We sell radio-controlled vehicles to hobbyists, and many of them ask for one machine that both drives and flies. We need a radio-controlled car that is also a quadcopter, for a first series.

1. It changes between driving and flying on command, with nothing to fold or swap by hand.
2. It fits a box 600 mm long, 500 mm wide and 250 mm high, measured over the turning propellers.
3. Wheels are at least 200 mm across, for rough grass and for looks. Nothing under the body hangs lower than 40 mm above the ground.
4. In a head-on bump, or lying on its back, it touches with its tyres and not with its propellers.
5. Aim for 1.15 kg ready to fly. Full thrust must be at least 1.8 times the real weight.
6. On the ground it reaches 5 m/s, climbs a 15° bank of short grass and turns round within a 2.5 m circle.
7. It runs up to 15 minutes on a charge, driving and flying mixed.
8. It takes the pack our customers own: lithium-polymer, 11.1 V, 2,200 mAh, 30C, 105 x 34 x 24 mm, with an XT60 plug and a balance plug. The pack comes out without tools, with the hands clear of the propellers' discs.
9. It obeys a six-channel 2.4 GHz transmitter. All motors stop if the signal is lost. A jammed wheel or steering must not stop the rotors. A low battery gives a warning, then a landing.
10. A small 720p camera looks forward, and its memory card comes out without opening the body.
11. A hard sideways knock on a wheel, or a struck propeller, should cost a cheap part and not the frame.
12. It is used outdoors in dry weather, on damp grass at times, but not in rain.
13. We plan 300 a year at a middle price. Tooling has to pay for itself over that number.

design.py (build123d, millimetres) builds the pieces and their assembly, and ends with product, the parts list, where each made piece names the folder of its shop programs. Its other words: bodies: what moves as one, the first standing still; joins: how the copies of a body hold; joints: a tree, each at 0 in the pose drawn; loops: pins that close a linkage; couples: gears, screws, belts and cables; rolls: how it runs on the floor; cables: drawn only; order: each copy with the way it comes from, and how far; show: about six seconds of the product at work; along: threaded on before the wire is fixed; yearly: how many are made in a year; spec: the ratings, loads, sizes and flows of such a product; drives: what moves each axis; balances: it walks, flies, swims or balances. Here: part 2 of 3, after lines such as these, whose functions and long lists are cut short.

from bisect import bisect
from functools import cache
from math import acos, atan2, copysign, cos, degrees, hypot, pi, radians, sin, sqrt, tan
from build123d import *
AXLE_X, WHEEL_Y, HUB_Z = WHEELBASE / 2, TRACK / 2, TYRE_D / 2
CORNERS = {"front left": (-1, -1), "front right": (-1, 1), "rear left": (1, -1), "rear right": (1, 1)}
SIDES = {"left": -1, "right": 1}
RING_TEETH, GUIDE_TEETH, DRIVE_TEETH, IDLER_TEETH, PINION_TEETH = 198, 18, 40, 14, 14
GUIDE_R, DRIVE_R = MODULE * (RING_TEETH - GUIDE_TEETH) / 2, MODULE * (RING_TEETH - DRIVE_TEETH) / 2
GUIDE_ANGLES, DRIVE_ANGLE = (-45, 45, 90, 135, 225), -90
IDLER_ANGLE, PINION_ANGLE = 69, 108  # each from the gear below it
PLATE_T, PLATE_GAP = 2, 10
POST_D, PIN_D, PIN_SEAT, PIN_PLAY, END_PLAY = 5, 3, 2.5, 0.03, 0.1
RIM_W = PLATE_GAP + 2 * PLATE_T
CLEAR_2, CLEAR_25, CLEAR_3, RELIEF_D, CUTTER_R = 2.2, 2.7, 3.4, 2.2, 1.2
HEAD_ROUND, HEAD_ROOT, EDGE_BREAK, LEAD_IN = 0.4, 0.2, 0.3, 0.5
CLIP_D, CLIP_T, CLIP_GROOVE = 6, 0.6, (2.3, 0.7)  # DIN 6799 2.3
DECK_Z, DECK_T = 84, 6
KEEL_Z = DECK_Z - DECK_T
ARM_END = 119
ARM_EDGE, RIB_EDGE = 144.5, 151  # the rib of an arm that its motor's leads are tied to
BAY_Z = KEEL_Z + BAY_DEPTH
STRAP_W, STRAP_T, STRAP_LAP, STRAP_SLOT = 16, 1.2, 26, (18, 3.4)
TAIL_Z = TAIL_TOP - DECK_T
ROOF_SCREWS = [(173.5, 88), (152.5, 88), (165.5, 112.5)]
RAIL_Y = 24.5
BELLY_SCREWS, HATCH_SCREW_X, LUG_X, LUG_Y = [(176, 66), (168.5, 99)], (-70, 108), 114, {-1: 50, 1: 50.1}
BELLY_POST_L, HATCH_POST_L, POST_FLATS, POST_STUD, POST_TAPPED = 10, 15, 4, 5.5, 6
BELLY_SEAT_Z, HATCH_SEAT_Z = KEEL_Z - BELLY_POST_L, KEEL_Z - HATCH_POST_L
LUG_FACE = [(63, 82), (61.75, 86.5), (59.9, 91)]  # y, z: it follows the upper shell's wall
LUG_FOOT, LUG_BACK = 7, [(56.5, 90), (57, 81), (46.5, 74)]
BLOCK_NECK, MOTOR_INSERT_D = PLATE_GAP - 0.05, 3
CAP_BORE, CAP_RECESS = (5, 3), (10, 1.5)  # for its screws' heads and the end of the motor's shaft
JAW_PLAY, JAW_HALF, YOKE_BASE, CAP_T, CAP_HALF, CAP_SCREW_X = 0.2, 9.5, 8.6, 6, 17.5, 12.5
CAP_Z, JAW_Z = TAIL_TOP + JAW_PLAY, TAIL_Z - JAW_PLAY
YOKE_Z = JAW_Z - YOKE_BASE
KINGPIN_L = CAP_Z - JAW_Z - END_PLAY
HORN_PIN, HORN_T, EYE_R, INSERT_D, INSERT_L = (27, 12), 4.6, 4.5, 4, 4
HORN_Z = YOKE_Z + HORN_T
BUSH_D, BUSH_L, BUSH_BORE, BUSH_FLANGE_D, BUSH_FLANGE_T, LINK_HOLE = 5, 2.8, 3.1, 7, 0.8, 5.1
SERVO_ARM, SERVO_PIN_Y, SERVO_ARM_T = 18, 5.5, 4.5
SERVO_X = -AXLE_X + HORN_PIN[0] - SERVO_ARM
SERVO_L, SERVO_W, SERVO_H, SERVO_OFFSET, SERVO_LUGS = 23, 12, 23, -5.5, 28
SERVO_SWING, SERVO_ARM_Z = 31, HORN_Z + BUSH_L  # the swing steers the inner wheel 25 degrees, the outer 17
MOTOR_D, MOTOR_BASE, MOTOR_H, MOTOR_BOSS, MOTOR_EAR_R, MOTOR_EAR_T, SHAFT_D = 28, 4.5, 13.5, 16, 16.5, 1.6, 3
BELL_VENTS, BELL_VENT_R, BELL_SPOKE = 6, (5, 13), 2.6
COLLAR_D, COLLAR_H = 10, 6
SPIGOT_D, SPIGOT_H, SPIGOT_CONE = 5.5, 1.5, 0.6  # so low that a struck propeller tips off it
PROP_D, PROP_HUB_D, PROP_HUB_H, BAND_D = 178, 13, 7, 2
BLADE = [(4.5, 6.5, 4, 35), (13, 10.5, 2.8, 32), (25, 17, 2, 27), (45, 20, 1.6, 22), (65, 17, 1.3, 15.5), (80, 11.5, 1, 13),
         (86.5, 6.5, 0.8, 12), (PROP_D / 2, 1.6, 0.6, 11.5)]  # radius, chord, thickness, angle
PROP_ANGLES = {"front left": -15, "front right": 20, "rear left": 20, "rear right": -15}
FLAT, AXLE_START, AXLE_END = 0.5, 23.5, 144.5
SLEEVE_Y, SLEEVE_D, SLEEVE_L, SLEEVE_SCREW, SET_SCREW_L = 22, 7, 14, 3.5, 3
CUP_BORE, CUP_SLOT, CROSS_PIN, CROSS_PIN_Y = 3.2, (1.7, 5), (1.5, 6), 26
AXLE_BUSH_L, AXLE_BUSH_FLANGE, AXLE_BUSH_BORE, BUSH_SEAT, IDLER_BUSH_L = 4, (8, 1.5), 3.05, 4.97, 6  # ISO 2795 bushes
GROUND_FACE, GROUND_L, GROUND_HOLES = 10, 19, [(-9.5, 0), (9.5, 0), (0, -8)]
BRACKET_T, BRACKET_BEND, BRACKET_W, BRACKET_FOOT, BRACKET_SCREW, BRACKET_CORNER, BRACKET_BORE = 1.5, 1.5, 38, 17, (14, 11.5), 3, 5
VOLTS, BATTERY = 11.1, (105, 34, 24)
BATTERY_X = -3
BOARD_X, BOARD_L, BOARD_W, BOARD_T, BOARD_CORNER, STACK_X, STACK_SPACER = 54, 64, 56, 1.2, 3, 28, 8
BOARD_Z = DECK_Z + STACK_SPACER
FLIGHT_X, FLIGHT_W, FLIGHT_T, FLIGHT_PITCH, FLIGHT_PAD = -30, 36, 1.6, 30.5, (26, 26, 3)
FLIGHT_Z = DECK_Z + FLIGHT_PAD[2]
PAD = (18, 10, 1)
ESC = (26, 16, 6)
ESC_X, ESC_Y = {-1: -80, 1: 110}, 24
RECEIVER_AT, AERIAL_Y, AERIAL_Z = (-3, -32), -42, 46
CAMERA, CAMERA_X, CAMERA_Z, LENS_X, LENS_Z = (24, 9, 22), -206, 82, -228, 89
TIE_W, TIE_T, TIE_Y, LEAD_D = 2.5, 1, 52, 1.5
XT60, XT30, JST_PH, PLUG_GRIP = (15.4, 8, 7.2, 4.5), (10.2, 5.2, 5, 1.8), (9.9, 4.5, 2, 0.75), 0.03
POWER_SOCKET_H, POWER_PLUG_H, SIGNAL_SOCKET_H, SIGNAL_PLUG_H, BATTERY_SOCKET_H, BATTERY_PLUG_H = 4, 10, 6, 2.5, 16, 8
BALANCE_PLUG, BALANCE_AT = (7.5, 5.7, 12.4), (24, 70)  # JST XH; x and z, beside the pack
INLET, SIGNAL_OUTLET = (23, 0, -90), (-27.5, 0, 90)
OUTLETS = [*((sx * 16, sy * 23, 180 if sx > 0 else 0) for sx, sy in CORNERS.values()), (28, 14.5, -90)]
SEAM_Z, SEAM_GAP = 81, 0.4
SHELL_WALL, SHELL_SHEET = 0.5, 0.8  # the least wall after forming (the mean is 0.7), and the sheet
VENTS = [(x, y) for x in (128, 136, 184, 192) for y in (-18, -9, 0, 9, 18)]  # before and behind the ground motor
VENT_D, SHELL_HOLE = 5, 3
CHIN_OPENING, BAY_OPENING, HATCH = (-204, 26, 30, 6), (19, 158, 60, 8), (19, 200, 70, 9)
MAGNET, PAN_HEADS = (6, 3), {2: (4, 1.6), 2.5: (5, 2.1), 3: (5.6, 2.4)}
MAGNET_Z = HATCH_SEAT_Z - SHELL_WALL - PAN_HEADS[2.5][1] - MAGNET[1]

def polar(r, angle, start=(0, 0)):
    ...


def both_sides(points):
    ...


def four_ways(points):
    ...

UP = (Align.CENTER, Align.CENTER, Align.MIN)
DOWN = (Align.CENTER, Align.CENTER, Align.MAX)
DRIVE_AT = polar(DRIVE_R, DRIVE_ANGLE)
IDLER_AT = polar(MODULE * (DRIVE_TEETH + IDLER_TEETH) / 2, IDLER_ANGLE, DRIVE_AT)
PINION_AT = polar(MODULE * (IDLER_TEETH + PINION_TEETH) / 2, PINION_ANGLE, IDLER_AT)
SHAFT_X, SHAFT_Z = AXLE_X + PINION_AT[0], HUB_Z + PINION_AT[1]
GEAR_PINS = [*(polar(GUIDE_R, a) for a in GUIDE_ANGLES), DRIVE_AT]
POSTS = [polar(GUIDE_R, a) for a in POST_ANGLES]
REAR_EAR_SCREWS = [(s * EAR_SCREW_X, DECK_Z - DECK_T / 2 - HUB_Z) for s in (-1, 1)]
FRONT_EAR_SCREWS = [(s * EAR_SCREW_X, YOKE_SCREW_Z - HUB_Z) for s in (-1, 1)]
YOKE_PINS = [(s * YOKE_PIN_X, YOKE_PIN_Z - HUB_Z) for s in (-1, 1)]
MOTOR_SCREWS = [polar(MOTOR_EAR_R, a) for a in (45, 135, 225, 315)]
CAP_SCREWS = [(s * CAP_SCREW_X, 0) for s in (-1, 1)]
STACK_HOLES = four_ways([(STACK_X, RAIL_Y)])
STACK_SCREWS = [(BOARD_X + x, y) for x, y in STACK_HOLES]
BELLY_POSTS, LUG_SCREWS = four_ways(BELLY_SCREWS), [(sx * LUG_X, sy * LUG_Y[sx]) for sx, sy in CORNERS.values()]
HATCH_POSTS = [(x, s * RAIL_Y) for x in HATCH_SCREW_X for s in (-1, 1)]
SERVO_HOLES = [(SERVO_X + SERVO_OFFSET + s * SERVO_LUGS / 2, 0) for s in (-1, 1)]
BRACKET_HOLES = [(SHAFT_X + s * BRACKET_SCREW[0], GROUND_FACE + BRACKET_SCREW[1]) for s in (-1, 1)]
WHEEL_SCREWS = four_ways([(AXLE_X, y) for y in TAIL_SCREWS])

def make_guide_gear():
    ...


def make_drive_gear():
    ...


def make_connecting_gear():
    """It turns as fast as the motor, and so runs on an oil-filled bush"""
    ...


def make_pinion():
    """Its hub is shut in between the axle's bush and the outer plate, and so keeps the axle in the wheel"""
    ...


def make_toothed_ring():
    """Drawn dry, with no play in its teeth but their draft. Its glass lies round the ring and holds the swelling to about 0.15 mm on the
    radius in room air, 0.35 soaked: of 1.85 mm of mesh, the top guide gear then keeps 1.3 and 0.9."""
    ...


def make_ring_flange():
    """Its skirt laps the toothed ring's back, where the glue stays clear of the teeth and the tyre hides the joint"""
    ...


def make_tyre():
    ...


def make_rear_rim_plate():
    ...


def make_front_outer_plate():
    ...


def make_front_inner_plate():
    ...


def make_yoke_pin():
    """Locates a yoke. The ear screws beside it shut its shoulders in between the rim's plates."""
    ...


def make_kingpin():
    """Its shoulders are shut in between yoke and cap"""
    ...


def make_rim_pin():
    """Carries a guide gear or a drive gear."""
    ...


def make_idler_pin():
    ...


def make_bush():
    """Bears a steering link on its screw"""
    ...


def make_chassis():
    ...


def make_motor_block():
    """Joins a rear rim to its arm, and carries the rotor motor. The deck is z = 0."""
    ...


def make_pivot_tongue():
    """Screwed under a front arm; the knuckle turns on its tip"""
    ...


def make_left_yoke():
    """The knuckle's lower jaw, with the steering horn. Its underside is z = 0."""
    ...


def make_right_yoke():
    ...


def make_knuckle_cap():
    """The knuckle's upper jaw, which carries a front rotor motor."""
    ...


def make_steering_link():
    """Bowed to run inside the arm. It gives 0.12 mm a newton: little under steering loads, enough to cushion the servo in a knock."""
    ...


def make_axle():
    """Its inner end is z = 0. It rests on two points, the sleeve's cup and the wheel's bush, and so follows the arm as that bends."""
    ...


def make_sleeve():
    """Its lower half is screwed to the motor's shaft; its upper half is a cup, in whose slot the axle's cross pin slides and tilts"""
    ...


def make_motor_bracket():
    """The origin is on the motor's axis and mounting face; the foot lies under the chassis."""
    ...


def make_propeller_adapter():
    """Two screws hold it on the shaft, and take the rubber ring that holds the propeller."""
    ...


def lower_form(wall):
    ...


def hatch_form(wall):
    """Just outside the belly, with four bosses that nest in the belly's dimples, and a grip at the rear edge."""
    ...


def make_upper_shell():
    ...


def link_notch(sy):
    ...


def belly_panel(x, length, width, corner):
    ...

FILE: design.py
def make_lower_shell():
    """Fingers reach the camera's card through the chin, and the pack with its plugs through the bay's opening"""
    outer, inner = lower_form(0), lower_form(SHELL_WALL)
    openings = [*(link_notch(sy) for sy in SIDES.values()), belly_panel(*CHIN_OPENING), belly_panel(*BAY_OPENING)]
    with BuildPart() as shell:
        add(outer)
        with Locations((0, 0, SEAM_Z - SEAM_GAP / 2)):
            Box(500, 2 * ARM_END, 100, align=DOWN, mode=Mode.INTERSECT)
        add(inner, mode=Mode.SUBTRACT)
        with BuildSketch(Plane.XY.offset(SEAM_Z)):
            with Locations(*BELLY_POSTS, *LUG_SCREWS, *HATCH_POSTS):
                Circle(SHELL_HOLE / 2)
            with Locations((RECEIVER_AT[0], AERIAL_Y), *VENTS):
                Circle(VENT_D / 2)
            add(openings)
        extrude(amount=-40, mode=Mode.SUBTRACT)
    return shell.part


def make_battery_hatch():
    """Magnets hold it on four of the belly's screws. It comes off by hand, outside the propellers' discs"""
    outer, inner, outline = hatch_form(0), hatch_form(SHELL_WALL), belly_panel(*HATCH)
    with BuildPart() as hatch:
        add(outer)
        extrude(outline, HATCH_SEAT_Z, dir=(0, 0, 1), mode=Mode.INTERSECT)
        add(inner, mode=Mode.SUBTRACT)
    return hatch.part


def lug_outline():
    """Across the body, from the lug's screw and foot."""
    face, back = ([(y - LUG_Y[-1], z - BELLY_SEAT_Z) for y, z in points] for points in (LUG_FACE, LUG_BACK))
    with BuildSketch() as profile:
        with BuildLine():
            ThreePointArc(*face)
            Polyline(face[-1], *back, (-LUG_FOOT / 2, 0), (LUG_FOOT / 2, 0), face[0])
        make_face()
        fillet(profile.vertices().sort_by_distance(back[1])[0], 4)
    return profile.sketch


def make_seam_lug():
    """Glued into the upper shell and screwed to the lower, four of them close the body into a box that resists twist"""
    outline = lug_outline()
    with BuildPart() as lug:
        extrude(outline, DECK_T / 2, both=True)
        with Locations(Plane.XZ):
            Hole(2.5 / 2)
    return lug.part


def pins_of(outlet, plug, count=2):
    """Where the pins of a socket on the board lie, from minus to plus."""
    x, y, turn = outlet
    return [polar(plug[2] * (k - (count - 1) / 2), turn, (x, y)) for k in range(count)]


def make_distribution_board():
    with BuildPart() as board:
        with BuildSketch():
            RectangleRounded(BOARD_L, BOARD_W, BOARD_CORNER)
            for d, places in [(CLEAR_25, STACK_HOLES), (XT60[3], pins_of(INLET, XT60)), (JST_PH[3], pins_of(SIGNAL_OUTLET, JST_PH, 4)),
                              *((XT30[3], pins_of(outlet, XT30)) for outlet in OUTLETS)]:
                with Locations(*places):
                    Circle(d / 2, mode=Mode.SUBTRACT)
        extrude(amount=BOARD_T)
    return board.part


# ---------------------------------------------------------------- bought units

def make_rotor_stator():
    with BuildPart() as stator:
        with BuildSketch():
            Circle(MOTOR_D / 2)
            for angle in (45, 135):
                SlotCenterToCenter(2 * MOTOR_EAR_R, 5.2, rotation=angle)
            with Locations(*MOTOR_SCREWS):
                Circle(1.1, mode=Mode.SUBTRACT)
        extrude(amount=MOTOR_EAR_T)
        Cylinder(MOTOR_D / 2, MOTOR_BASE, align=UP)
        with Locations((0, 0, MOTOR_EAR_T)), PolarLocations(MOTOR_D / 2, 8, 22.5):
            Box(6, 7, MOTOR_BASE - MOTOR_EAR_T - 0.8, align=UP, mode=Mode.SUBTRACT)
        Cylinder(MOTOR_D / 2 - 2.3, MOTOR_H - 2.5, align=UP)
        with Locations((0, 0, MOTOR_BASE)), PolarLocations(10, 12):
            Box(7, 1.2, MOTOR_H, align=UP, mode=Mode.SUBTRACT)
        Hole(SHAFT_D / 2 + 0.02)
    return stator.part


def bell(start, end):
    """An outrunner's vented bell with its magnets, open downward."""
    with BuildPart() as can:
        with Locations((0, 0, start)):
            Cylinder(MOTOR_D / 2, end - start, align=UP)
            chamfer(can.edges().filter_by(GeomType.CIRCLE).sort_by(Axis.Z)[-1], 1.8)
            Cylinder(MOTOR_D / 2 - 2, end - start - 2.3, align=UP, mode=Mode.SUBTRACT)
        with BuildSketch(Plane.XY.offset(end)) as vents:
            Circle(BELL_VENT_R[1])
            Circle(BELL_VENT_R[0], mode=Mode.SUBTRACT)
            with PolarLocations(MOTOR_D / 4, BELL_VENTS):
                Rectangle(MOTOR_D / 2, BELL_SPOKE, mode=Mode.SUBTRACT)
            fillet(vents.vertices(), 0.8)
        extrude(amount=-2.4, mode=Mode.SUBTRACT)
        with Locations((0, 0, (start + end) / 2 - 0.5)):
            Torus(MOTOR_D / 2, 0.3, mode=Mode.SUBTRACT)
    return can.part


def make_rotor_bell():
    with BuildPart() as rotor:
        add(bell(MOTOR_BASE + 0.3, MOTOR_H))
        with Locations((0, 0, MOTOR_H - 2.45)):
            Cylinder(3, MOTOR_BOSS - MOTOR_H + 2.45, align=UP)
        with Locations((0, 0, 0.5)):
            Cylinder(SHAFT_D / 2, MOTOR_BOSS + COLLAR_H + SPIGOT_H - 1, align=UP)
    return rotor.part


def make_ground_stator():
    """Mounting face at z = 0."""
    with BuildPart() as stator:
        Cylinder(MOTOR_D / 2, MOTOR_BASE + 1, align=UP)
        Cylinder(MOTOR_D / 2 - 2.3, GROUND_L - 2.5, align=UP)
        with Locations(*GROUND_HOLES):
            Cylinder(3 / 2, 5.5, align=UP, mode=Mode.SUBTRACT)
        with Locations((0, 0, 1.5)), PolarLocations(MOTOR_D / 2, 4, 45):
            Box(5, 10, 3, align=UP, mode=Mode.SUBTRACT)
        Hole(SHAFT_D / 2 + 0.02)
    return stator.part


def make_ground_bell():
    """Its shaft stands out at both ends, with a flat at each."""
    with BuildPart() as rotor:
        add(bell(MOTOR_BASE + 1.3, GROUND_L))
        with Locations((0, 0, GROUND_L - 2.45)):
            Cylinder(3, 3.5, align=UP)
        with Locations((0, 0, -0.05)):
            Cylinder(2.2, 0.5, align=DOWN)
        with Locations((0, 0, GROUND_FACE)):
            Cylinder(SHAFT_D / 2, 2 * SLEEVE_Y - 0.4)
        with Locations(*((SHAFT_D / 2 - FLAT, 0, GROUND_FACE + s * (SLEEVE_Y - SLEEVE_SCREW)) for s in (-1, 1))):
            Box(1, SHAFT_D, SLEEVE_L / 2, align=(Align.MIN, Align.CENTER, Align.CENTER), mode=Mode.SUBTRACT)
    return rotor.part


def make_clockwise_propeller():
    """It lifts when it turns clockwise, seen from above."""
    with BuildPart() as blade:
        for r, chord, thick, angle in BLADE:
            with BuildSketch(Plane.YZ.offset(r)):
                with Locations((0, PROP_HUB_H / 2)):
                    Ellipse(chord / 2, thick / 2, rotation=-angle)
        loft()
    with BuildPart() as prop:
        Cylinder(PROP_HUB_D / 2, PROP_HUB_H, align=UP)
        fillet(prop.edges().sort_by(Axis.Z)[-1], 1)
        with PolarLocations(0, 2):
            add(blade.part)
        Hole(SPIGOT_D / 2 + 0.05)
    return prop.part


def make_anticlockwise_propeller():
    clockwise = make_clockwise_propeller()
    with BuildPart() as prop:
        add(mirror(clockwise, Plane.XZ, mode=Mode.PRIVATE))
    return prop.part


def make_propeller_band():
    """A ring of 13 mm bore, stretched by three quarters over the hub and hooked under the adapter's screws. Its legs drive the blades' roots."""
    top, screw, hook = COLLAR_H + PROP_HUB_H + BAND_D / 2 - 0.15, COLLAR_H / 2, 1.25 + BAND_D / 2 - 0.1
    quarter = [(0, 6.4, screw - hook), (hook, 6.4, screw - hook), (hook, 6.8, top), (3.8, 0, top)]
    half = quarter + [(x, -y, z) for x, y, z in quarter[-2::-1]]
    with BuildPart() as band:
        with BuildLine() as way:
            FilletPolyline(*half, radius=hook - 0.1)
        with BuildSketch(Plane(half[0], z_dir=(1, 0, 0))):
            Circle(BAND_D / 2)
        sweep(path=way.line)
        mirror(about=Plane.YZ)
    return band.part


def make_servo_case():
    """It stands on its lugs, on z = 0, with its shaft down."""
    with BuildPart() as case:
        with Locations((SERVO_OFFSET, 0, 0)):
            with Locations((0, 0, -4)):
                Box(SERVO_L, SERVO_W, SERVO_H, align=UP)
            fillet(case.edges().filter_by(Axis.Z), 1.2)
            Box(SERVO_LUGS + 4.5, SERVO_W, 2, align=UP)
            with GridLocations(SERVO_LUGS, 0, 2, 1):
                Hole(1.1)
        Cylinder(5.5, DECK_Z - SERVO_ARM_Z - SERVO_ARM_T - 0.1, align=DOWN)
        Cylinder(2.42, 10, align=DOWN, mode=Mode.SUBTRACT)
    return case.part


def make_servo_arm():
    with BuildPart() as arm:
        with BuildSketch() as plan:
            Polygon(*both_sides([(SERVO_ARM + 3.5, SERVO_PIN_Y + 4.5), (-4.5, 3.5)]), align=None)
            fillet(plan.vertices(), 3)
            with Locations(*((SERVO_ARM, s * SERVO_PIN_Y) for s in (-1, 1))):
                Circle(3 / 2, mode=Mode.SUBTRACT)
        extrude(amount=SERVO_ARM_T)
        Cylinder(2.4, DECK_Z - SERVO_ARM_Z - 0.05, align=UP)
    return arm.part


def make_battery():
    with BuildPart() as pack:
        Box(*BATTERY, align=DOWN)
        fillet(pack.edges().filter_by(Axis.X), 3)
    return pack.part


def make_balance_plug():
    with BuildPart() as plug:
        Box(*BALANCE_PLUG, align=(Align.CENTER, Align.MIN, Align.CENTER))
        with Locations(Plane.YZ.offset(-BALANCE_PLUG[0] / 2)), Locations((BALANCE_PLUG[1] / 2, 0)), GridLocations(0, 2.5, 1, 4):
            Box(1, 1, 8, mode=Mode.SUBTRACT)
    return plug.part


def make_battery_strap():
    """Hook-and-loop, through the bay's floor and round the pack, under which its ends lap. The pack's top is z = 0."""
    floor = DECK_Z - BAY_Z
    high = BATTERY[2] + floor
    with BuildPart() as strap:
        with BuildSketch(Plane.YZ):
            for grow, mode in ((STRAP_T, Mode.ADD), (0, Mode.SUBTRACT)):
                with BuildSketch(mode=mode) as loop:
                    with Locations((0, floor - high / 2)):
                        Rectangle(BATTERY[1] + 2 * grow, high + 2 * grow)
                    fillet(loop.vertices().group_by(Axis.Y)[0], 3 + grow)
                    fillet(loop.vertices().group_by(Axis.Y)[-1], 0.8 + grow)
            with Locations((0, -BATTERY[2] - 1.5 * STRAP_T)):
                Rectangle(STRAP_LAP, STRAP_T)
        extrude(amount=STRAP_W / 2, both=True)
    return strap.part


def make_speed_controller():
    """Supply and signal leads leave at -x; the motor's socket opens toward +x."""
    with BuildPart() as controller:
        Box(*ESC, align=UP)
        fillet(controller.edges().filter_by(Axis.X), 1.5)
        with Locations((ESC[0] / 2, 0, ESC[2] / 2)):
            Box(10, 9.6, 3.6, mode=Mode.SUBTRACT)
    return controller.part


def make_motor_plug():
    with BuildPart() as plug:
        Box(5, 9.6 + PLUG_GRIP, 3.6 + PLUG_GRIP, align=(Align.MAX, Align.CENTER, Align.CENTER))
        Box(7, 11, 5, align=(Align.MIN, Align.CENTER, Align.CENTER))
    return plug.part


def keyed(plug, start, end, inset=0):
    """A plug's housing between two heights. Two corners are bevelled, so that it goes in one way only."""
    with BuildPart() as housing:
        with BuildSketch(Plane.XY.offset(start)) as section:
            Rectangle(plug[0] - 2 * inset, plug[1] - 2 * inset)
            chamfer(section.vertices().group_by(Axis.X)[0], 0.3 * plug[1] - inset / 2)
        extrude(amount=end - start)
    return housing.part


def board_socket(plug, poles, height, mouth=0, nose=0):
    """It stands on z = 0, with its pins through the board."""
    with BuildPart() as socket:
        add(keyed(plug, 0, height))
        if mouth:
            add(keyed(plug, height - mouth, height, plug[1] / 8), mode=Mode.SUBTRACT)
        if nose:
            add(keyed(plug, height, height + nose, plug[1] / 8 - PLUG_GRIP / 2))
        with GridLocations(plug[2], 0, poles, 1):
            Cylinder(plug[3] / 2 - 0.1, BOARD_T + 1.2, align=DOWN)
    return socket.part


def lead_plug(plug, height, mouth=0, nose=0):
    """It stands on its socket, at z = 0."""
    with BuildPart() as body:
        add(keyed(plug, 0, height))
        if mouth:
            add(keyed(plug, 0, mouth, plug[1] / 8), mode=Mode.SUBTRACT)
        if nose:
            add(keyed(plug, -nose, 0, plug[1] / 8 - PLUG_GRIP / 2))
    return body.part


def make_battery_socket():
    return board_socket(XT60, 2, BATTERY_SOCKET_H, mouth=8)


def make_battery_plug():
    return lead_plug(XT60, BATTERY_PLUG_H, nose=8)


def make_power_socket():
    return board_socket(XT30, 2, POWER_SOCKET_H, nose=5)


def make_power_plug():
    return lead_plug(XT30, POWER_PLUG_H, mouth=5)


def make_signal_socket():
    return board_socket(JST_PH, 4, SIGNAL_SOCKET_H, mouth=4.5)


def make_signal_plug():
    return lead_plug(JST_PH, SIGNAL_PLUG_H, nose=4.5)


def make_flight_controller():
    with BuildPart() as board:
        with BuildSketch():
            RectangleRounded(FLIGHT_W, FLIGHT_W, 2.5)
            with GridLocations(FLIGHT_PITCH, FLIGHT_PITCH, 2, 2):
                Circle(3.2 / 2, mode=Mode.SUBTRACT)
        extrude(amount=FLIGHT_T)
        with Locations((0, 0, FLIGHT_T)):
            Box(10, 10, 1.4, rotation=(0, 0, 45), align=UP)
            with PolarLocations(FLIGHT_W / 2 - 2.2, 4), GridLocations(0, 7, 1, 3):  # keyed sockets
                Box(4.4, 6, 3, align=UP)
    return board.part


def make_receiver():
    with BuildPart() as receiver:
        Box(30, 24, 6, align=DOWN)
        fillet(receiver.edges().filter_by(Axis.Z), 2)
        with Locations((0, AERIAL_Y - RECEIVER_AT[1], 0)):
            Cylinder(1.5, KEEL_Z - PAD[2] - AERIAL_Z, align=DOWN)
    return receiver.part


def make_camera():
    """It stands on edge, with its card's slot down."""
    with BuildPart() as camera:
        Box(*CAMERA)
        fillet(camera.edges().filter_by(Axis.X), 1.5)
        with Locations(Plane.YZ.offset(LENS_X - CAMERA_X)), Locations((0, LENS_Z - CAMERA_Z)):
            Cylinder(3.8, 11, align=UP)
            Cone(2.6, 1.5, 0.8, align=UP, mode=Mode.SUBTRACT)
        with Locations((2, 0, -CAMERA[2] / 2)):
            Box(11.5, 1.2, 6, mode=Mode.SUBTRACT)  # micro SD slot
    return camera.part


def foam_pad(size):
    with BuildPart() as pad:
        Box(*size, align=UP)
    return pad.part


def rod(d, length):
    with BuildPart() as part:
        Cylinder(d / 2, length, align=UP)
        chamfer(part.edges().filter_by(GeomType.CIRCLE), 0.2)
    return part.part


def hex_post(length):
    """It hangs from z = 0 by its stud."""
    with BuildPart() as post:
        with BuildSketch():
            RegularPolygon(POST_FLATS / 2, 6, major_radius=False)
        extrude(amount=-length)
        Cylinder(2.5 / 2, POST_STUD, align=UP)
        chamfer(post.edges().sort_by(Axis.Z)[-1], EDGE_BREAK)
        with Locations((0, 0, -length)):
            Cylinder(2.5 / 2, POST_TAPPED, align=UP, mode=Mode.SUBTRACT)
    return post.part


def make_axle_bush():
    """Its flange stands on z = 0. Being short, it lets the rim tilt a degree on the axle."""
    flange_d, flange_t = AXLE_BUSH_FLANGE
    with BuildPart() as bush:
        Cylinder(BUSH_D / 2, AXLE_BUSH_L - flange_t, align=DOWN)
        chamfer(bush.edges().sort_by(Axis.Z)[0], EDGE_BREAK)
        Cylinder(flange_d / 2, flange_t, align=UP)
        with Locations(Plane.XY.offset(flange_t), -Plane.XY.offset(flange_t - AXLE_BUSH_L)):
            CounterSinkHole(AXLE_BUSH_BORE / 2, AXLE_BUSH_BORE / 2 + LEAD_IN, counter_sink_angle=90)
    return bush.part


def make_idler_bush():
    with BuildPart() as bush:
        Cylinder(BUSH_D / 2, IDLER_BUSH_L)
        Hole(PIN_D / 2)
        chamfer(bush.edges().filter_by(GeomType.CIRCLE), EDGE_BREAK)
    return bush.part


def spacer(d, bore, length):
    with BuildPart() as tube:
        Cylinder(d / 2, length, align=UP)
        Hole(bore / 2)
    return tube.part


def screw(d, length, head_d, head_h, socket=False):
    with BuildPart() as part:
        Cylinder(head_d / 2, head_h, align=UP)
        fillet(part.edges().sort_by(Axis.Z)[-1], 0.25 if socket else head_h / 2)
        Cylinder(d / 2, length, align=DOWN)
        chamfer(part.edges().sort_by(Axis.Z)[0], 0.12 * d)
        with BuildSketch(Plane.XY.offset(head_h)):
            if socket:
                RegularPolygon(0.4 * d, 6, major_radius=False)
            else:
                Rectangle(d, 0.22 * d)
                Rectangle(0.22 * d, d)
        extrude(amount=-0.55 * head_h, mode=Mode.SUBTRACT)
    return part.part


def pan_screw(d, length):
    return screw(d, length, *PAN_HEADS[d])


def make_set_screw():
    with BuildPart() as part:
        Cylinder(1.5, SET_SCREW_L, align=DOWN)
        chamfer(part.edges().sort_by(Axis.Z)[0], 0.36)
        with BuildSketch():
            RegularPolygon(0.75, 6, major_radius=False)
        extrude(amount=-1.2, mode=Mode.SUBTRACT)
    return part.part


def make_ear_nut():
    with BuildPart() as nut:
        with BuildSketch():
            RegularPolygon(2.5, 6, major_radius=False)
        extrude(amount=2)
        with Locations((0, 0, 2)):
            Cone(2.35, 2, 0.75, align=UP)
        Hole(1.25)
    return nut.part


def make_clip():
    with BuildPart() as clip:
        with BuildSketch():
            Circle(CLIP_D / 2)
            Circle(CLIP_GROOVE[0] / 2, mode=Mode.SUBTRACT)
            Rectangle(CLIP_D, 0.85 * CLIP_GROOVE[0], align=(Align.MAX, Align.CENTER), mode=Mode.SUBTRACT)
        extrude(amount=CLIP_T)
    return clip.part


def brass_insert(d, outside):
    with BuildPart() as insert:
        Cylinder(outside / 2, INSERT_L, align=DOWN)
        Hole(d / 2)
    return insert.part


def cable_tie(width, height):
    """Drawn tight round a section that stands on z = 0, with its head on top."""
    with BuildPart() as tie:
        with BuildSketch(Plane.XZ), Locations((0, height / 2)):
            RectangleRounded(width + 2 * TIE_T, height + 2 * TIE_T, TIE_T)
            Rectangle(width, height, mode=Mode.SUBTRACT)
        extrude(amount=TIE_W / 2, both=True)
        with Locations((0, 0, height)):
            Box(4.5, 4.5, 3.2, align=UP)
    return tie.part


# ---------------------------------------------------------------- assembly

def follows_ring(angle, teeth):
    """How a gear at that angle stands, to mesh with a ring that has a gap on +x."""
    return angle - angle * RING_TEETH / teeth


def follows_gear(angle, turn, teeth, own_teeth):
    return angle + 180 - (180 - (angle - turn) * teeth) / own_teeth


DRIVE_TURN = follows_ring(DRIVE_ANGLE, DRIVE_TEETH)
IDLER_TURN = follows_gear(IDLER_ANGLE, DRIVE_TURN, DRIVE_TEETH, IDLER_TEETH)
PINION_TURN = follows_gear(PINION_ANGLE, IDLER_TURN, IDLER_TEETH, PINION_TEETH)
PINION_TURN += 360 / PINION_TEETH * round((-90 - PINION_TURN) * PINION_TEETH / 360)  # the flats look down

ALL = list(CORNERS.values())
FRONT, REAR = ALL[:2], ALL[2:]
PLATE_FACE = RIM_W / 2
MOTOR_Z = {-1: CAP_Z + CAP_T, 1: DECK_Z}


def in_wheel(corner, at=(0, 0), out=0, turn=0):
    """A place in a wheel's plane, with z toward the left side."""
    return Location((corner[0] * AXLE_X + at[0], corner[1] * (WHEEL_Y + out), HUB_Z + at[1]), (90, 0, 0)) * Rot(0, 0, turn)


def facing(corner, at, out, way, turn=0):
    """As in_wheel, with z outboard (way 1) or inboard (way -1)."""
    return in_wheel(corner, at, out, turn) * Rot(180 if corner[1] * way > 0 else 0, 0, 0)


def plate_at(corner, way):
    return in_wheel(corner, out=way * (PLATE_GAP + PLATE_T) / 2) * Pos(0, 0, -PLATE_T / 2)


def on_arm(corner, z):
    """On a corner's upright axis, with y inboard."""
    return Location((corner[0] * AXLE_X, corner[1] * WHEEL_Y, z), (0, 0, 180 if corner[1] > 0 else 0))


def on_motor(corner, height=0):
    return Pos(corner[0] * AXLE_X, corner[1] * WHEEL_Y, MOTOR_Z[corner[0]] + height)


def on_shaft(y):
    """On the rear axle's line, with x toward the flats and z toward the left."""
    return Location((SHAFT_X, y, SHAFT_Z), (90, 0, 0)) * Rot(0, 0, PINION_TURN)


def upside_down(x, y, z):
    return Location((x, y, z), (180, 0, 0))


def on_axle(sy, y):
    """As on_shaft, on one side, with z outboard."""
    return on_shaft(sy * y) * Rot(180 if sy > 0 else 0, 0, 0)


def on_board(outlet, height=0):
    x, y, turn = outlet
    return Location((BOARD_X + x, y, BOARD_Z + BOARD_T + height), (0, 0, turn))


ROTORS = [on_motor(corner) * Rot(0, 0, PROP_ANGLES[name]) for name, corner in CORNERS.items()]
HORN_PINS = [(-AXLE_X + HORN_PIN[0], sy * (WHEEL_Y - HORN_PIN[1])) for sy in SIDES.values()]
SERVO_PINS = [(SERVO_X + SERVO_ARM, sy * SERVO_PIN_Y) for sy in SIDES.values()]
LINK_Z, TIE_X = HORN_Z + BUSH_L / 2, (ARM_EDGE + RIB_EDGE) / 2
ESC_PLACES = [Location((ESC_X[sx], sy * ESC_Y, DECK_Z), (0, 0, 0 if sx > 0 else 180)) for sx, sy in [*ALL, (1, 0)]]
PAD_PLACES = [*ESC_PLACES, upside_down(RECEIVER_AT[0], -RAIL_Y, KEEL_Z), Location((CAMERA_X, CAMERA[1] / 2, DECK_Z - DECK_T / 2), (-90, 0, 0))]
UNDER_BOARD = on_board(INLET, -BOARD_T) * Rot(180, 0, 0)

if __name__ == "__main__":
    tyre, ring, flange, rear_plate = make_tyre(), make_toothed_ring(), make_ring_flange(), make_rear_rim_plate()
    outer_plate, inner_plate = make_front_outer_plate(), make_front_inner_plate()
    guide_gear, drive_gear, connecting_gear, pinion = make_guide_gear(), make_drive_gear(), make_connecting_gear(), make_pinion()
    pin, yoke_pin, kingpin, idler_pin, cross_pin = make_rim_pin(), make_yoke_pin(), make_kingpin(), make_idler_pin(), rod(*CROSS_PIN)
    bush, axle_bush, idler_bush, lug, magnet = make_bush(), make_axle_bush(), make_idler_bush(), make_seam_lug(), rod(*MAGNET)
    post, belly_post, hatch_post = spacer(POST_D, 2.5, PLATE_GAP), hex_post(BELLY_POST_L), hex_post(HATCH_POST_L)
    clip, horn_insert, motor_insert, washer = make_clip(), brass_insert(3, INSERT_D), brass_insert(2, MOTOR_INSERT_D), spacer(7, 3.2, 0.5)
    block, tongue, cap, link = make_motor_block(), make_pivot_tongue(), make_knuckle_cap(), make_steering_link()
    axle, sleeve, adapter, band = make_axle(), make_sleeve(), make_propeller_adapter(), make_propeller_band()
    stator, rotor, clockwise, anticlockwise = make_rotor_stator(), make_rotor_bell(), make_clockwise_propeller(), make_anticlockwise_propeller()
    controller, plug, power_socket, power_plug = make_speed_controller(), make_motor_plug(), make_power_socket(), make_power_plug()
    tape, low_spacer, arm_tie = foam_pad(PAD), spacer(5, CLEAR_25, STACK_SPACER), cable_tie(RIB_EDGE - ARM_EDGE, DECK_T + LEAD_D)
    rim_screw, ear_screw, belly_screw, stack_screw = (pan_screw(2.5, length) for length in (6, 18, 4, 16))
    small_screw, wheel_screw, link_screw, bracket_screw = pan_screw(2, 6), pan_screw(2, 10), pan_screw(3, 8), pan_screw(3, 6)
    cap_screw, set_screw, nut = screw(2.5, 10, 4.5, 2.5, socket=True), make_set_screw(), make_ear_nut()
    ears = [(c, at) for c in ALL for at in (FRONT_EAR_SCREWS if c in FRONT else REAR_EAR_SCREWS)]
    ground = Location((SHAFT_X, GROUND_FACE, SHAFT_Z), (90, 0, 0))
    link_eyes = [*(Pos(x, y, HORN_Z + BUSH_L) for x, y in HORN_PINS), *(upside_down(x, y, HORN_Z) for x, y in SERVO_PINS)]
    assembly = Compound(children=[
        Pos(0, 0, KEEL_Z) * make_chassis(),  # Chassis-1
        make_upper_shell(),  # Upper shell-1
        make_lower_shell(),  # Lower shell-1
        make_battery_hatch(),  # Battery hatch-1
        *[Pos(x, y, MAGNET_Z) * magnet for x, y in HATCH_POSTS],  # Hatch magnet
        *[Location((x, y, BELLY_SEAT_Z), (90, 90 if y > 0 else -90, 0)) * lug for x, y in LUG_SCREWS],  # Seam lug
        *[in_wheel(c) * tyre for c in ALL],  # Tyre
        *[in_wheel(c) * ring for c in ALL],  # Toothed ring
        *[in_wheel(c) * flange for c in ALL],  # Ring flange
        *[plate_at(c, 1) * outer_plate for c in FRONT],  # Front outer plate
        *[plate_at(c, -1) * inner_plate for c in FRONT],  # Front inner plate
        *[plate_at(c, way) * rear_plate for c in REAR for way in (1, -1)],  # Rear rim plate
        *[in_wheel(c, polar(GUIDE_R, a), turn=follows_ring(a, GUIDE_TEETH)) * guide_gear for c in ALL for a in GUIDE_ANGLES],  # Guide gear
        *[in_wheel(c, DRIVE_AT, turn=DRIVE_TURN) * drive_gear for c in ALL],  # Drive gear
        *[facing(c, IDLER_AT, 0, 1, IDLER_TURN) * connecting_gear for c in REAR],  # Connecting gear
        *[in_wheel(c, IDLER_AT) * idler_bush for c in REAR],  # Idler bush
        *[facing(c, PINION_AT, 0, 1, PINION_TURN) * pinion for c in REAR],  # Pinion
        *[facing(c, at, PLATE_FACE, 1) * pin for c in ALL for at in GEAR_PINS],  # Rim pin
        *[facing(c, at, -PLATE_FACE - 0.05, -1) * clip for c in ALL for at in GEAR_PINS],  # Rim clip
        *[in_wheel(c, at) * yoke_pin for c in FRONT for at in YOKE_PINS],  # Yoke pin
        *[facing(c, IDLER_AT, PLATE_FACE, 1) * idler_pin for c in REAR],  # Idler pin
        *[facing(c, IDLER_AT, -PLATE_FACE - 0.05, -1) * clip for c in REAR],  # Idler clip
        *[facing(c, PINION_AT, -PLATE_GAP / 2, 1) * axle_bush for c in REAR],  # Axle bush
        *[eye * bush for eye in link_eyes],  # Bush
        *[facing(c, at, -PLATE_GAP / 2, 1) * post for c in ALL for at in POSTS],  # Post
        *[facing(c, at, way * PLATE_FACE, way) * rim_screw for c in ALL for way in (1, -1) for at in POSTS],  # Rim screw
        *[facing(c, at, PLATE_FACE, 1) * ear_screw for c, at in ears],  # Ear screw
        *[facing(c, at, -PLATE_FACE, -1, 30) * nut for c, at in ears],  # Ear nut
        *[on_arm(c, DECK_Z) * block for c in REAR],  # Motor block
        *[on_arm(c, TAIL_Z) * tongue for c in FRONT],  # Pivot tongue
        Pos(-AXLE_X, -WHEEL_Y, YOKE_Z) * make_left_yoke(),  # Left yoke-1
        Pos(-AXLE_X, WHEEL_Y, YOKE_Z) * make_right_yoke(),  # Right yoke-1
        *[Pos(x, y, HORN_Z) * horn_insert for x, y in HORN_PINS],  # Horn insert
        *[on_arm(c, JAW_Z + KINGPIN_L / 2) * kingpin for c in FRONT],  # Kingpin
        *[on_arm(c, CAP_Z) * cap for c in FRONT],  # Knuckle cap

        *[on_arm(c, CAP_Z + CAP_T - CAP_BORE[1]) * Pos(at) * cap_screw for c in FRONT for at in CAP_SCREWS],  # Cap screw
        *[Pos(x, y, DECK_Z) * wheel_screw for x, y in WHEEL_SCREWS],  # Wheel screw
        Pos(SERVO_X, 0, DECK_Z) * make_servo_case(),  # Servo case-1
        Pos(SERVO_X, 0, SERVO_ARM_Z) * make_servo_arm(),  # Servo arm-1
        *[Pos(x, y, DECK_Z + 2) * small_screw for x, y in SERVO_HOLES],  # Servo screw
        *[Location((x, y, LINK_Z), (180 if y < 0 else 0, 0, 0)) * link for x, y in HORN_PINS],  # Steering link
        *[eye * Pos(0, 0, BUSH_FLANGE_T) * link_screw for eye in link_eyes],  # Link screw
        Pos(SHAFT_X, GROUND_FACE, SHAFT_Z) * make_motor_bracket(),  # Motor bracket-1
        ground * make_ground_stator(),  # Ground motor stator-1
        on_shaft(GROUND_FACE) * make_ground_bell(),  # Ground motor rotor-1
        *[ground * upside_down(x, y, -BRACKET_T) * bracket_screw for x, y in GROUND_HOLES],  # Bracket screw
        *[upside_down(x, y, KEEL_Z - BRACKET_T) * washer for x, y in BRACKET_HOLES],  # Foot washer
        *[upside_down(x, y, KEEL_Z - BRACKET_T - 0.5) * link_screw for x, y in BRACKET_HOLES],  # Foot screw
        *[on_axle(sy, SLEEVE_Y) * sleeve for sy in SIDES.values()],  # Sleeve
        *[on_axle(sy, SLEEVE_Y - SLEEVE_SCREW) * Pos(SHAFT_D / 2 - FLAT + SET_SCREW_L, 0) * Rot(0, 90, 0) * set_screw for sy in SIDES.values()],  # Set screw
        *[on_axle(sy, AXLE_START) * axle for sy in SIDES.values()],  # Axle
        *[on_axle(sy, CROSS_PIN_Y) * Pos(-CROSS_PIN[1] / 2, 0) * Rot(0, 90, 0) * cross_pin for sy in SIDES.values()],  # Cross pin
        *[on_motor(c) * Pos(at) * motor_insert for c in ALL for at in MOTOR_SCREWS],  # Motor insert
        *[on_motor(c) * stator for c in ALL],  # Rotor motor stator
        *[at * rotor for at in ROTORS],  # Rotor motor bell
        *[on_motor(c, MOTOR_EAR_T) * Pos(at) * small_screw for c in ALL for at in MOTOR_SCREWS],  # Motor screw
        *[at * Pos(0, 0, MOTOR_BOSS) * adapter for at in ROTORS],  # Propeller adapter
        *[at * Location((0, s * (SHAFT_D / 2 + 6), MOTOR_BOSS + COLLAR_H / 2), (-90 * s, 0, 0)) * rim_screw for at in ROTORS for s in (-1, 1)],  # Adapter screw
        *[at * Pos(0, 0, MOTOR_BOSS + COLLAR_H) * clockwise for at in ROTORS[::3]],  # Clockwise propeller
        *[at * Pos(0, 0, MOTOR_BOSS + COLLAR_H) * anticlockwise for at in ROTORS[1:3]],  # Anticlockwise propeller
        *[at * Pos(0, 0, MOTOR_BOSS) * band for at in ROTORS],  # Propeller band
        Pos(BATTERY_X, 0, BAY_Z) * make_battery(),  # Battery-1
        Pos(BALANCE_AT[0], BATTERY[1] / 2, BALANCE_AT[1]) * make_balance_plug(),  # Balance plug-1
        Pos(0, 0, BAY_Z) * make_battery_strap(),  # Battery strap-1
        UNDER_BOARD * make_battery_socket(),  # Battery socket-1
        UNDER_BOARD * Pos(0, 0, BATTERY_SOCKET_H) * make_battery_plug(),  # Battery plug-1
        *[Pos(x, y, KEEL_Z) * arm_tie for x, y in four_ways([(TIE_X, TIE_Y)])],  # Arm tie
        Pos(BOARD_X, 0, BOARD_Z) * make_distribution_board(),  # Distribution board-1
        *[on_board(outlet) * power_socket for outlet in OUTLETS],  # Power socket
        *[on_board(outlet, POWER_SOCKET_H) * power_plug for outlet in OUTLETS],  # Power plug
        on_board(SIGNAL_OUTLET) * make_signal_socket(),  # Signal socket-1
        on_board(SIGNAL_OUTLET, SIGNAL_SOCKET_H) * make_signal_plug(),  # Signal plug-1
        *[Pos(x, y, DECK_Z) * low_spacer for x, y in STACK_SCREWS],  # Low spacer
        *[Pos(x, y, BOARD_Z + BOARD_T) * stack_screw for x, y in STACK_SCREWS],  # Stack screw
        Pos(FLIGHT_X, 0, DECK_Z) * foam_pad(FLIGHT_PAD),  # Gyro pad-1
        Pos(FLIGHT_X, 0, FLIGHT_Z) * make_flight_controller(),  # Flight controller-1
        *[at * tape for at in PAD_PLACES],  # Foam tape
        *[at * Pos(0, 0, PAD[2]) * controller for at in ESC_PLACES[:4]],  # Rotor controller
        ESC_PLACES[4] * Pos(0, 0, PAD[2]) * controller,  # Ground controller-1
        *[at * Pos(ESC[0] / 2, 0, PAD[2] + ESC[2] / 2) * plug for at in ESC_PLACES],  # Motor plug
        Pos(*RECEIVER_AT, KEEL_Z - PAD[2]) * make_receiver(),  # Receiver-1
        Pos(CAMERA_X, 0, CAMERA_Z) * make_camera(),  # Camera-1
        *[Pos(x, y, DECK_Z + SHELL_WALL) * rim_screw for x, y in four_ways(ROOF_SCREWS)],  # Shell screw
        *[Pos(x, y, KEEL_Z) * belly_post for x, y in BELLY_POSTS],  # Belly post
        *[Pos(x, y, KEEL_Z) * hatch_post for x, y in HATCH_POSTS],  # Hatch post
        *[upside_down(x, y, BELLY_SEAT_Z - SHELL_WALL) * belly_screw for x, y in BELLY_POSTS],  # Belly screw
        *[upside_down(x, y, BELLY_SEAT_Z - SHELL_WALL) * rim_screw for x, y in LUG_SCREWS],  # Lug screw
        *[upside_down(x, y, HATCH_SEAT_Z - SHELL_WALL) * belly_screw for x, y in HATCH_POSTS],  # Hatch screw
    ])


# ---------------------------------------------------------------- product

def made(name, material, finish):
    return {name: {"folder": name.lower().replace(" ", "_"), "material": material, "finish": finish}}


def thread(male, d, start, end):
    return {"male": male, "d": d, "pitch": {2: 0.4, 2.5: 0.45, 3: 0.5}[d], "from": start, "to": end}


def nylon_screw(d, length):
    return {"bought": f"nylon pan head screw M{d}x{length}", "material": "PA6", "finish": "white plastic", "threads": [thread(True, d, [0, 0, 0], [0, 0, -length])]}


def standoff(length):
    return {"bought": f"hexagon standoff M2.5 x {length}, male and female", "material": "aluminium 6061-T6", "finish": "aluminium",
            "threads": [thread(True, 2.5, [0, 0, 0], [0, 0, POST_STUD]), thread(False, 2.5, [0, 0, -length], [0, 0, POST_TAPPED - length])]}


def names(piece, *numbers):
    return [f"{piece}-{n}" for n in numbers]


def share(piece, count, k, first=0):
    """The k-th run of count copies of a piece."""
    return names(piece, *range(first + k * count + 1, first + (k + 1) * count + 1))


YELLOW, BLACK, NATURAL, PALE = "#f5c000 paint", "#111114 plastic", "#aeb4ab plastic", "#c9cdc0 plastic"  # NATURAL: clear, frosted by the cutter
ROTOR_MOTOR = {"bought": "brushless outrunner motor 2206, 1500 rpm/V, 11.1 V 15 A", "finish": "aluminium"}
GROUND_MOTOR = {"bought": "brushless outrunner motor 2208, 750 rpm/V, 11.1 V 8 A, with a through shaft", "finish": "aluminium"}
SERVO = {"bought": "metal-geared micro servo 5 V 0.3 N m, with a two-hole aluminium steering arm"}
CABLE_TIE = {"bought": "cable tie 2.5 x 100", "material": "PA6", "finish": BLACK, "flexible": True}
OIL_FILLED = {"material": "sintered bronze", "finish": "bronze"}
PROPELLER = {"material": "PA6", "finish": "#3a4048 plastic", "grams": 4.5}

pieces = {
    **made("Chassis", "PC", NATURAL), **made("Upper shell", "PC", YELLOW), **made("Lower shell", "PC", YELLOW),
    **made("Battery hatch", "PC", YELLOW), **made("Seam lug", "PC", NATURAL),
    **made("Tyre", "rubber NR", "black rubber"), **made("Toothed ring", "PA6-GF30", PALE), **made("Ring flange", "PA6-GF30", PALE),
    **made("Front outer plate", "PC", BLACK), **made("Front inner plate", "PC", BLACK), **made("Rear rim plate", "PC", BLACK),
    **made("Guide gear", "acetal (POM)", "white plastic"), **made("Drive gear", "acetal (POM)", "white plastic"),
    **made("Connecting gear", "PA6", "white plastic"), **made("Pinion", "acetal (POM)", "white plastic"),
    **made("Idler pin", "stainless steel 303", "stainless steel"), **made("Bush", "phosphor bronze", "bronze"),
    **made("Motor block", "PC", NATURAL), **made("Pivot tongue", "acetal (POM)", PALE), **made("Knuckle cap", "PC", NATURAL),
    **made("Left yoke", "PC", BLACK), **made("Right yoke", "PC", BLACK), **made("Steering link", "acetal (POM)", BLACK),
    **made("Motor bracket", "aluminium 5052-H32", "aluminium"), **made("Sleeve", "stainless steel 303", "stainless steel"),
    **made("Axle", "stainless steel 303", "stainless steel"), **made("Propeller adapter", "aluminium 6061-T6", "aluminium"),
    **made("Distribution board", "FR4", "green plastic"),
    **made("Rim pin", "stainless steel 304", "blackened steel"), **made("Yoke pin", "stainless steel 303", "stainless steel"),
    **made("Kingpin", "stainless steel 303", "stainless steel"),
    # Screws that run in metal carry a nylon locking patch, since liquid threadlocker cracks polycarbonate.
    **{name: {"bought": "ISO7045 M2.5x6"} for name in ("Rim screw", "Adapter screw", "Shell screw", "Lug screw")},
    **{name: {"bought": "ISO7045 M2x6"} for name in ("Motor screw", "Servo screw")},
    "Ear screw": {"bought": "ISO7045 M2.5x18"}, "Ear nut": {"bought": "ISO10511 M2.5"}, "Cap screw": {"bought": "ISO4762 M2.5x10"},
    "Belly screw": {"bought": "ISO7045 M2.5x4"}, "Hatch screw": {"bought": "ISO7045 M2.5x4", "finish": "zinc steel"}, "Link screw": {"bought": "ISO7045 M3x8"},
    "Bracket screw": {"bought": "ISO7045 M3x6"}, "Foot screw": {"bought": "ISO7045 M3x8"}, "Foot washer": {"bought": "ISO7089 M3"},
    "Set screw": {"bought": f"ISO4026 M3x{SET_SCREW_L}"}, "Idler clip": {"bought": "DIN6799 2.3"}, "Rim clip": {"bought": "DIN6799 2.3", "finish": "blackened steel"},
    "Horn insert": {"bought": f"INSERT M3x{INSERT_L}"}, "Motor insert": {"bought": f"INSERT M2x{INSERT_L}"}, "Hatch magnet": {"bought": "MAGNET 6x3"},
    "Cross pin": {"bought": "spring pin ISO 8752 1.5 x 6", "material": "spring steel", "finish": "blackened steel"},
    "Axle bush": {"bought": "oil-filled sintered bronze flanged bush 3 x 5 x 4", **OIL_FILLED},
    "Idler bush": {"bought": "oil-filled sintered bronze bush 3 x 5 x 6", **OIL_FILLED},
    # A pair snaps at 2.5 N m, a blow of 31 to 34 N across the tyre, and spares the arm. A rear axle then slides out of its cup; a front wheel stays on its link.
    "Wheel screw": nylon_screw(2, 10),
    "Stack screw": nylon_screw(2.5, 16),
    "Belly post": standoff(BELLY_POST_L), "Hatch post": standoff(HATCH_POST_L),
    "Post": {"bought": "round threaded spacer M2.5 x 10", "material": "aluminium 6061-T6", "finish": "black paint",
             "threads": [thread(False, 2.5, [0, 0, 0], [0, 0, PLATE_GAP])]},
    "Low spacer": {"bought": f"nylon spacer 2.7 x 5 x {STACK_SPACER}", "material": "PA6", "finish": "white plastic"},
    "Rotor motor stator": {**ROTOR_MOTOR, "grams": 14}, "Rotor motor bell": {**ROTOR_MOTOR, "grams": 11},
    "Ground motor stator": {**GROUND_MOTOR, "grams": 21, "threads": [thread(False, 3, [x, y, 0], [x, y, 5.5]) for x, y in GROUND_HOLES]},
    "Ground motor rotor": {**GROUND_MOTOR, "grams": 15},
    "Servo case": {**SERVO, "finish": BLACK, "grams": 12},
    "Servo arm": {**SERVO, "finish": "aluminium", "grams": 4,
                  "threads": [thread(False, 3, [SERVO_ARM, s * SERVO_PIN_Y, 0], [SERVO_ARM, s * SERVO_PIN_Y, SERVO_ARM_T]) for s in (-1, 1)]},
    "Clockwise propeller": {"bought": "propeller 7 x 4.5 inch, clockwise", **PROPELLER},
    "Anticlockwise propeller": {"bought": "propeller 7 x 4.5 inch, anticlockwise", **PROPELLER},
    "Propeller band": {"bought": f"rubber band for a propeller saver, 13 mm bore, {BAND_D} mm cord, EPDM 70 Shore A", "material": "rubber EPDM", "finish": "black rubber"},
    "Battery": {"bought": "lithium-polymer battery 11.1 V 2200 mAh 30C", "finish": "blue plastic", "grams": 175},
    "Battery strap": {"bought": "hook-and-loop strap 16 x 150", "material": "fabric", "finish": "black fabric", "grams": 3, "flexible": True},
    "Battery plug": {"bought": "XT60 plug 60 A", "finish": "yellow plastic", "grams": 3.5},
    "Battery socket": {"bought": "XT60 socket 60 A", "finish": "yellow plastic", "grams": 3.5},
    "Balance plug": {"bought": "JST XH four-pole balance plug 3 A", "finish": "white plastic", "grams": 0.5},
    "Power socket": {"bought": "XT30 board socket 15 A", "finish": "yellow plastic", "grams": 1},
    "Power plug": {"bought": "XT30 plug 15 A", "finish": "yellow plastic", "grams": 1},
    "Signal socket": {"bought": "JST PH four-pole board socket 2 A", "finish": "white plastic", "grams": 0.3},
    "Signal plug": {"bought": "JST PH four-pole plug 2 A", "finish": "white plastic", "grams": 0.2},
    "Motor plug": {"bought": "MR30 three-pole plug 15 A", "finish": "yellow plastic", "grams": 1},
    "Rotor controller": {"bought": "multirotor brushless speed controller 11.1 V 20 A, without low-voltage cut-off", "finish": "red plastic", "grams": 6},
    "Ground controller": {"bought": "reversible brushless speed controller 11.1 V 15 A with a current limit, stall cut-out and a 5 V 2 A regulator", "finish": "blue plastic", "grams": 8},
    "Flight controller": {"bought": "flight controller 36 x 36, 5 V, with gyro, accelerometer, barometer, battery gauge and buzzer output", "finish": BLACK, "grams": 7},
    "Receiver": {"bought": "six-channel telemetry receiver 2.4 GHz 5 V, with its aerial", "finish": BLACK, "grams": 6},
    "Camera": {"bought": "camera module 720p 5 V with micro SD slot", "finish": BLACK, "grams": 9},
    "Arm tie": CABLE_TIE,
    "Foam tape": {"bought": "double-sided foam tape 18 x 10 x 1", "material": "foam", "finish": "dark grey foam"},
    "Gyro pad": {"bought": "double-sided damping foam 26 x 26 x 3", "material": "foam", "finish": "dark grey foam"},
}

OUTER_PLATES = names("Front outer plate", 1, 2) + names("Rear rim plate", 1, 3)
INNER_PLATES = names("Front inner plate", 1, 2) + names("Rear rim plate", 2, 4)
YOKES, MOUNTS = ["Left yoke-1", "Right yoke-1"], names("Knuckle cap", 1, 2) + names("Motor block", 1, 2)
PROPELLERS = ["Clockwise propeller-1", "Anticlockwise propeller-1", "Anticlockwise propeller-2", "Clockwise propeller-2"]
CONTROLLERS = names("Rotor controller", 1, 2, 3, 4) + ["Ground controller-1"]
TAPED, TIES = [*CONTROLLERS, "Receiver-1", "Camera-1"], share("Arm tie", 4, 0)
SOCKETS = [*share("Power socket", 5, 0), "Signal socket-1", "Battery socket-1"]
PLUGS = [*share("Power plug", 5, 0), "Signal plug-1", "Battery plug-1"]
ACROSS, UPRIGHT = [0, -1, 0], [0, 0, 1]

bodies, joins, joints, couples, loops, drives = {"chassis": []}, [], [], [], [], []


def hinge(name, on, copies, at, axis, **more):
    bodies[name] = copies
    joints.append({"name": name, "type": "hinge", "on": on, "moves": name, "at": list(at), "axis": axis, **more})


def mesh(follower, driver, ratio):
    couples.append({"follows": follower, "drive": driver, "ratio": ratio, "between": [bodies[follower][0], bodies[driver][0]]})


hinge("servo", "chassis", ["Servo arm-1", *names("Bush", 3, 4), *names("Link screw", 3, 4)], (SERVO_X, 0, SERVO_ARM_Z), UPRIGHT, range=[-SERVO_SWING, SERVO_SWING])
hinge("axle", "chassis", ["Ground motor rotor-1", *(copy for piece in ("Pinion", "Axle", "Cross pin", "Sleeve", "Set screw") for copy in share(piece, 2, 0))], (SHAFT_X, 0, SHAFT_Z), ACROSS)
drives.append({"joint": "servo", "by": ["Servo case-1", "Servo arm-1"], "rated": 0.2, "peak": 0.3, "speed": 500})
drives.append({"joint": "axle", "by": ["Ground motor stator-1", "Ground motor rotor-1"], "rated": 0.06, "peak": 0.1, "speed": 42000})

for k, (corner, (sx, sy)) in enumerate(CORNERS.items()):
    n, side, rim = k + 1, corner.split()[1], "chassis"
    plates = [OUTER_PLATES[k], INNER_PLATES[k]]

    def centre(at=(0, 0)):
        return (sx * AXLE_X + at[0], sy * WHEEL_Y, HUB_Z + at[1])

    if sx < 0:
        rim = f"{side} steering"
        hinge(rim, "chassis", [YOKES[k], *plates, *share("Rim pin", 6, k), *share("Rim clip", 6, k), *share("Post", 4, k), *share("Rim screw", 8, k),
                               *share("Ear screw", 2, k), *share("Ear nut", 2, k), *share("Yoke pin", 2, k), f"Horn insert-{n}", f"Kingpin-{n}",
                               f"Knuckle cap-{n}", *share("Cap screw", 2, k), f"Rotor motor stator-{n}", *share("Motor insert", 4, k),
                               *share("Motor screw", 4, k), f"Bush-{n}", f"Link screw-{n}"],
              (sx * AXLE_X, sy * WHEEL_Y, TAIL_Z + DECK_T / 2), UPRIGHT)  # its link sets its range: 25 degrees nose out, 17 nose in
        hinge(f"{side} link", "servo", [f"Steering link-{n}"], (*SERVO_PINS[k], LINK_Z), UPRIGHT)
        loops.append({"between": [f"{side} link", rim], "at": [*HORN_PINS[k], LINK_Z], "axis": UPRIGHT})
        joins += [[f"Horn insert-{n}", YOKES[k], "press"]]  # knurled and melted in
    wheel, big = f"{corner} wheel", f"{corner} drive gear"
    hinge(wheel, rim, [f"Toothed ring-{n}", f"Ring flange-{n}", f"Tyre-{n}"], centre(), ACROSS)
    hinge(big, rim, [f"Drive gear-{n}"], centre(DRIVE_AT), ACROSS)
    if sx < 0:
        mesh(big, wheel, RING_TEETH / DRIVE_TEETH)
    else:
        idler = f"{side} connecting gear"
        hinge(idler, rim, [f"Connecting gear-{n - 2}", f"Idler bush-{n - 2}"], centre(IDLER_AT), ACROSS)
        couples.append({"follows": idler, "drive": "axle", "ratio": -PINION_TEETH / IDLER_TEETH, "between": [f"Connecting gear-{n - 2}", f"Pinion-{n - 2}"]})
        mesh(big, idler, -IDLER_TEETH / DRIVE_TEETH)
        mesh(wheel, big, DRIVE_TEETH / RING_TEETH)
        joins += [[f"Axle bush-{n - 2}", INNER_PLATES[k], "press"]]  # the pinion shuts its flange in
        joins += [[f"{inner}-{n - 2}", f"{outer}-{n - 2}", "press"] for inner, outer in (("Idler bush", "Connecting gear"), ("Axle", "Pinion"), ("Cross pin", "Axle"))]
    for j, gear in enumerate(share("Guide gear", 5, k)):
        hinge(f"{corner} guide {j + 1}", rim, [gear], centre(GEAR_PINS[j]), ACROSS)
        mesh(f"{corner} guide {j + 1}", wheel, RING_TEETH / GUIDE_TEETH)
    hinge(f"{corner} rotor", rim, [f"Rotor motor bell-{n}", f"Propeller adapter-{n}", *share("Adapter screw", 2, k), PROPELLERS[k], f"Propeller band-{n}"], centre(), UPRIGHT)
    drives.append({"joint": f"{corner} rotor", "by": [f"Rotor motor stator-{n}", f"Rotor motor bell-{n}"], "rated": 0.08, "peak": 0.095, "speed": 76800})
    joins += [[insert, MOUNTS[k], "press"] for insert in share("Motor insert", 4, k)]  # knurled and melted in
    joins += [[f"Ring flange-{n}", f"Toothed ring-{n}", "glue"], [f"Seam lug-{n}", "Upper shell-1", "glue"]]
    joins += [[f"Tyre-{n}", f"{piece}-{n}", "glue"] for piece in ("Toothed ring", "Ring flange")]
    joins += [[f"Hatch magnet-{n}", "Battery hatch-1", "glue"], [f"Hatch magnet-{n}", f"Hatch screw-{n}", "magnet"]]
    joins += [[f"Propeller band-{n}", held, "tie"] for held in (PROPELLERS[k], *share("Adapter screw", 2, k))]  # stretched and hooked on

joins += [[f"Foam tape-{k + 1}", held, "glue"] for k, unit in enumerate(TAPED) for held in (unit, "Chassis-1")]
joins += [["Gyro pad-1", held, "glue"] for held in ("Flight controller-1", "Chassis-1")]
joins += [[socket, "Distribution board-1", "solder"] for socket in SOCKETS]
joins += [[plug, socket, "press"] for plug, socket in zip(share("Motor plug", 5, 0) + PLUGS, CONTROLLERS + SOCKETS)]  # plugged by hand
joins += [["Battery strap-1", held, "tie"] for held in ("Battery-1", "Chassis-1")]  # closed by hook and loop
joins += [[tie_name, "Chassis-1", "tie"] for tie_name in TIES]

# Supply rails
#   11.1 V, 58 A at most: battery (66 A) > XT60 plug (the isolator, behind the hatch) > distribution board > a fuse and an XT30 plug for each controller.
#   Each rotor motor (12.5 A at full thrust, 4.5 A in a hover; 20 A fuse) and the ground motor (under 2 A cruising on grass, held to 8 A by its
#   controller; 10 A fuse): three leads from its controller, through a keyed plug.
#   5 V for flight, 1 A (0.5 A drawn): the board's own fuse and regulator > buzzer, and signal plug > flight controller > receiver and camera.
#   5 V for steering, 2 A: the ground controller's regulator > its signal lead > the flight controller's servo rail, which is separate > servo.
# Signals: receiver > flight controller > five controllers, the servo and the buzzer; the board's divider > flight controller (battery volts).
# The controllers brake the motors and sense their rotors through the leads. The flight controller stops all five when the
# transmitter's sixth channel disarms it, or when it loses the radio; there is no stop button. Telemetry warns of a weak signal.
# No rotor's controller cuts out on low volts: at 3.5 V a cell the flight controller sounds the buzzer and warns the transmitter, and
# at 3.3 V it brings the car down on all four rotors and stops the drive. Left plugged in, the car keeps beeping.
# The pack has no protection chip; it is taken out and charged through its balance plug.
cables = []


def lead(d, colour, start, *points, end, tip="chassis"):
    """A cable through points; start and end are its directions there, and its last point lies on the body tip."""
    spots = [Vector(p) for p in points]
    ways = [Vector(start), *((b - a).normalized() + (c - b).normalized() for a, b, c in zip(spots, spots[1:], spots[2:])), Vector(end)]
    through = [["chassis", [round(v, 2) for v in p], [round(v, 3) for v in way.normalized()]] for p, way in zip(spots, ways)]
    through[-1][0] = tip
    cables.append({"d": d, "finish": f"{colour} rubber", "through": through})


X, Y, Z = Vector(1, 0, 0), Vector(0, 1, 0), Vector(0, 0, 1)
ESC_Z, SOCKET_Z, UNDER_Z = DECK_Z + PAD[2] + ESC[2] / 2, FLIGHT_Z + FLIGHT_T + 1.5, KEEL_Z - PAD[2] - 3
POWER_Z, SIGNAL_Z = (BOARD_Z + BOARD_T + height for height in (POWER_SOCKET_H + POWER_PLUG_H, SIGNAL_SOCKET_H + SIGNAL_PLUG_H))
ESC_IN = {sx: x - sx * ESC[0] / 2 for sx, x in ESC_X.items()}
ESC_OUT = {sx: x + sx * (ESC[0] / 2 + 7) for sx, x in ESC_X.items()}
EDGE, PACK_END = FLIGHT_W / 2, BATTERY_X + BATTERY[0] / 2
POLES = (("black", -1), ("red", 1))


def board_pins(outlet, plug, count=2):
    return [(BOARD_X + x, y) for x, y in pins_of(outlet, plug, count)]


for (colour, _), (x, y) in zip(POLES, board_pins(INLET, XT60)):
    lead(3.4, colour, X, (PACK_END, y, 61), (x - 11, y, 57.5), (x, y, BOARD_Z - BATTERY_SOCKET_H - BATTERY_PLUG_H), end=Z)
lead(2, "white", X, (PACK_END, 10, 73), (PACK_END + 8, 17.5, 73), (PACK_END, 25, 72), (BALANCE_AT[0] + BALANCE_PLUG[0] / 2, 20, BALANCE_AT[1]), end=-X)  # four cores
for (colour, way), (x, y) in zip(POLES, board_pins(OUTLETS[4], XT30)):
    lead(2, colour, Z, (x, y, POWER_Z), (x + 2, y - 8, POWER_Z + 8), (x + 5, -1.5 - 2.5 * way, 103), (ESC_IN[1], -2.5 - 2.5 * way, ESC_Z), end=X)
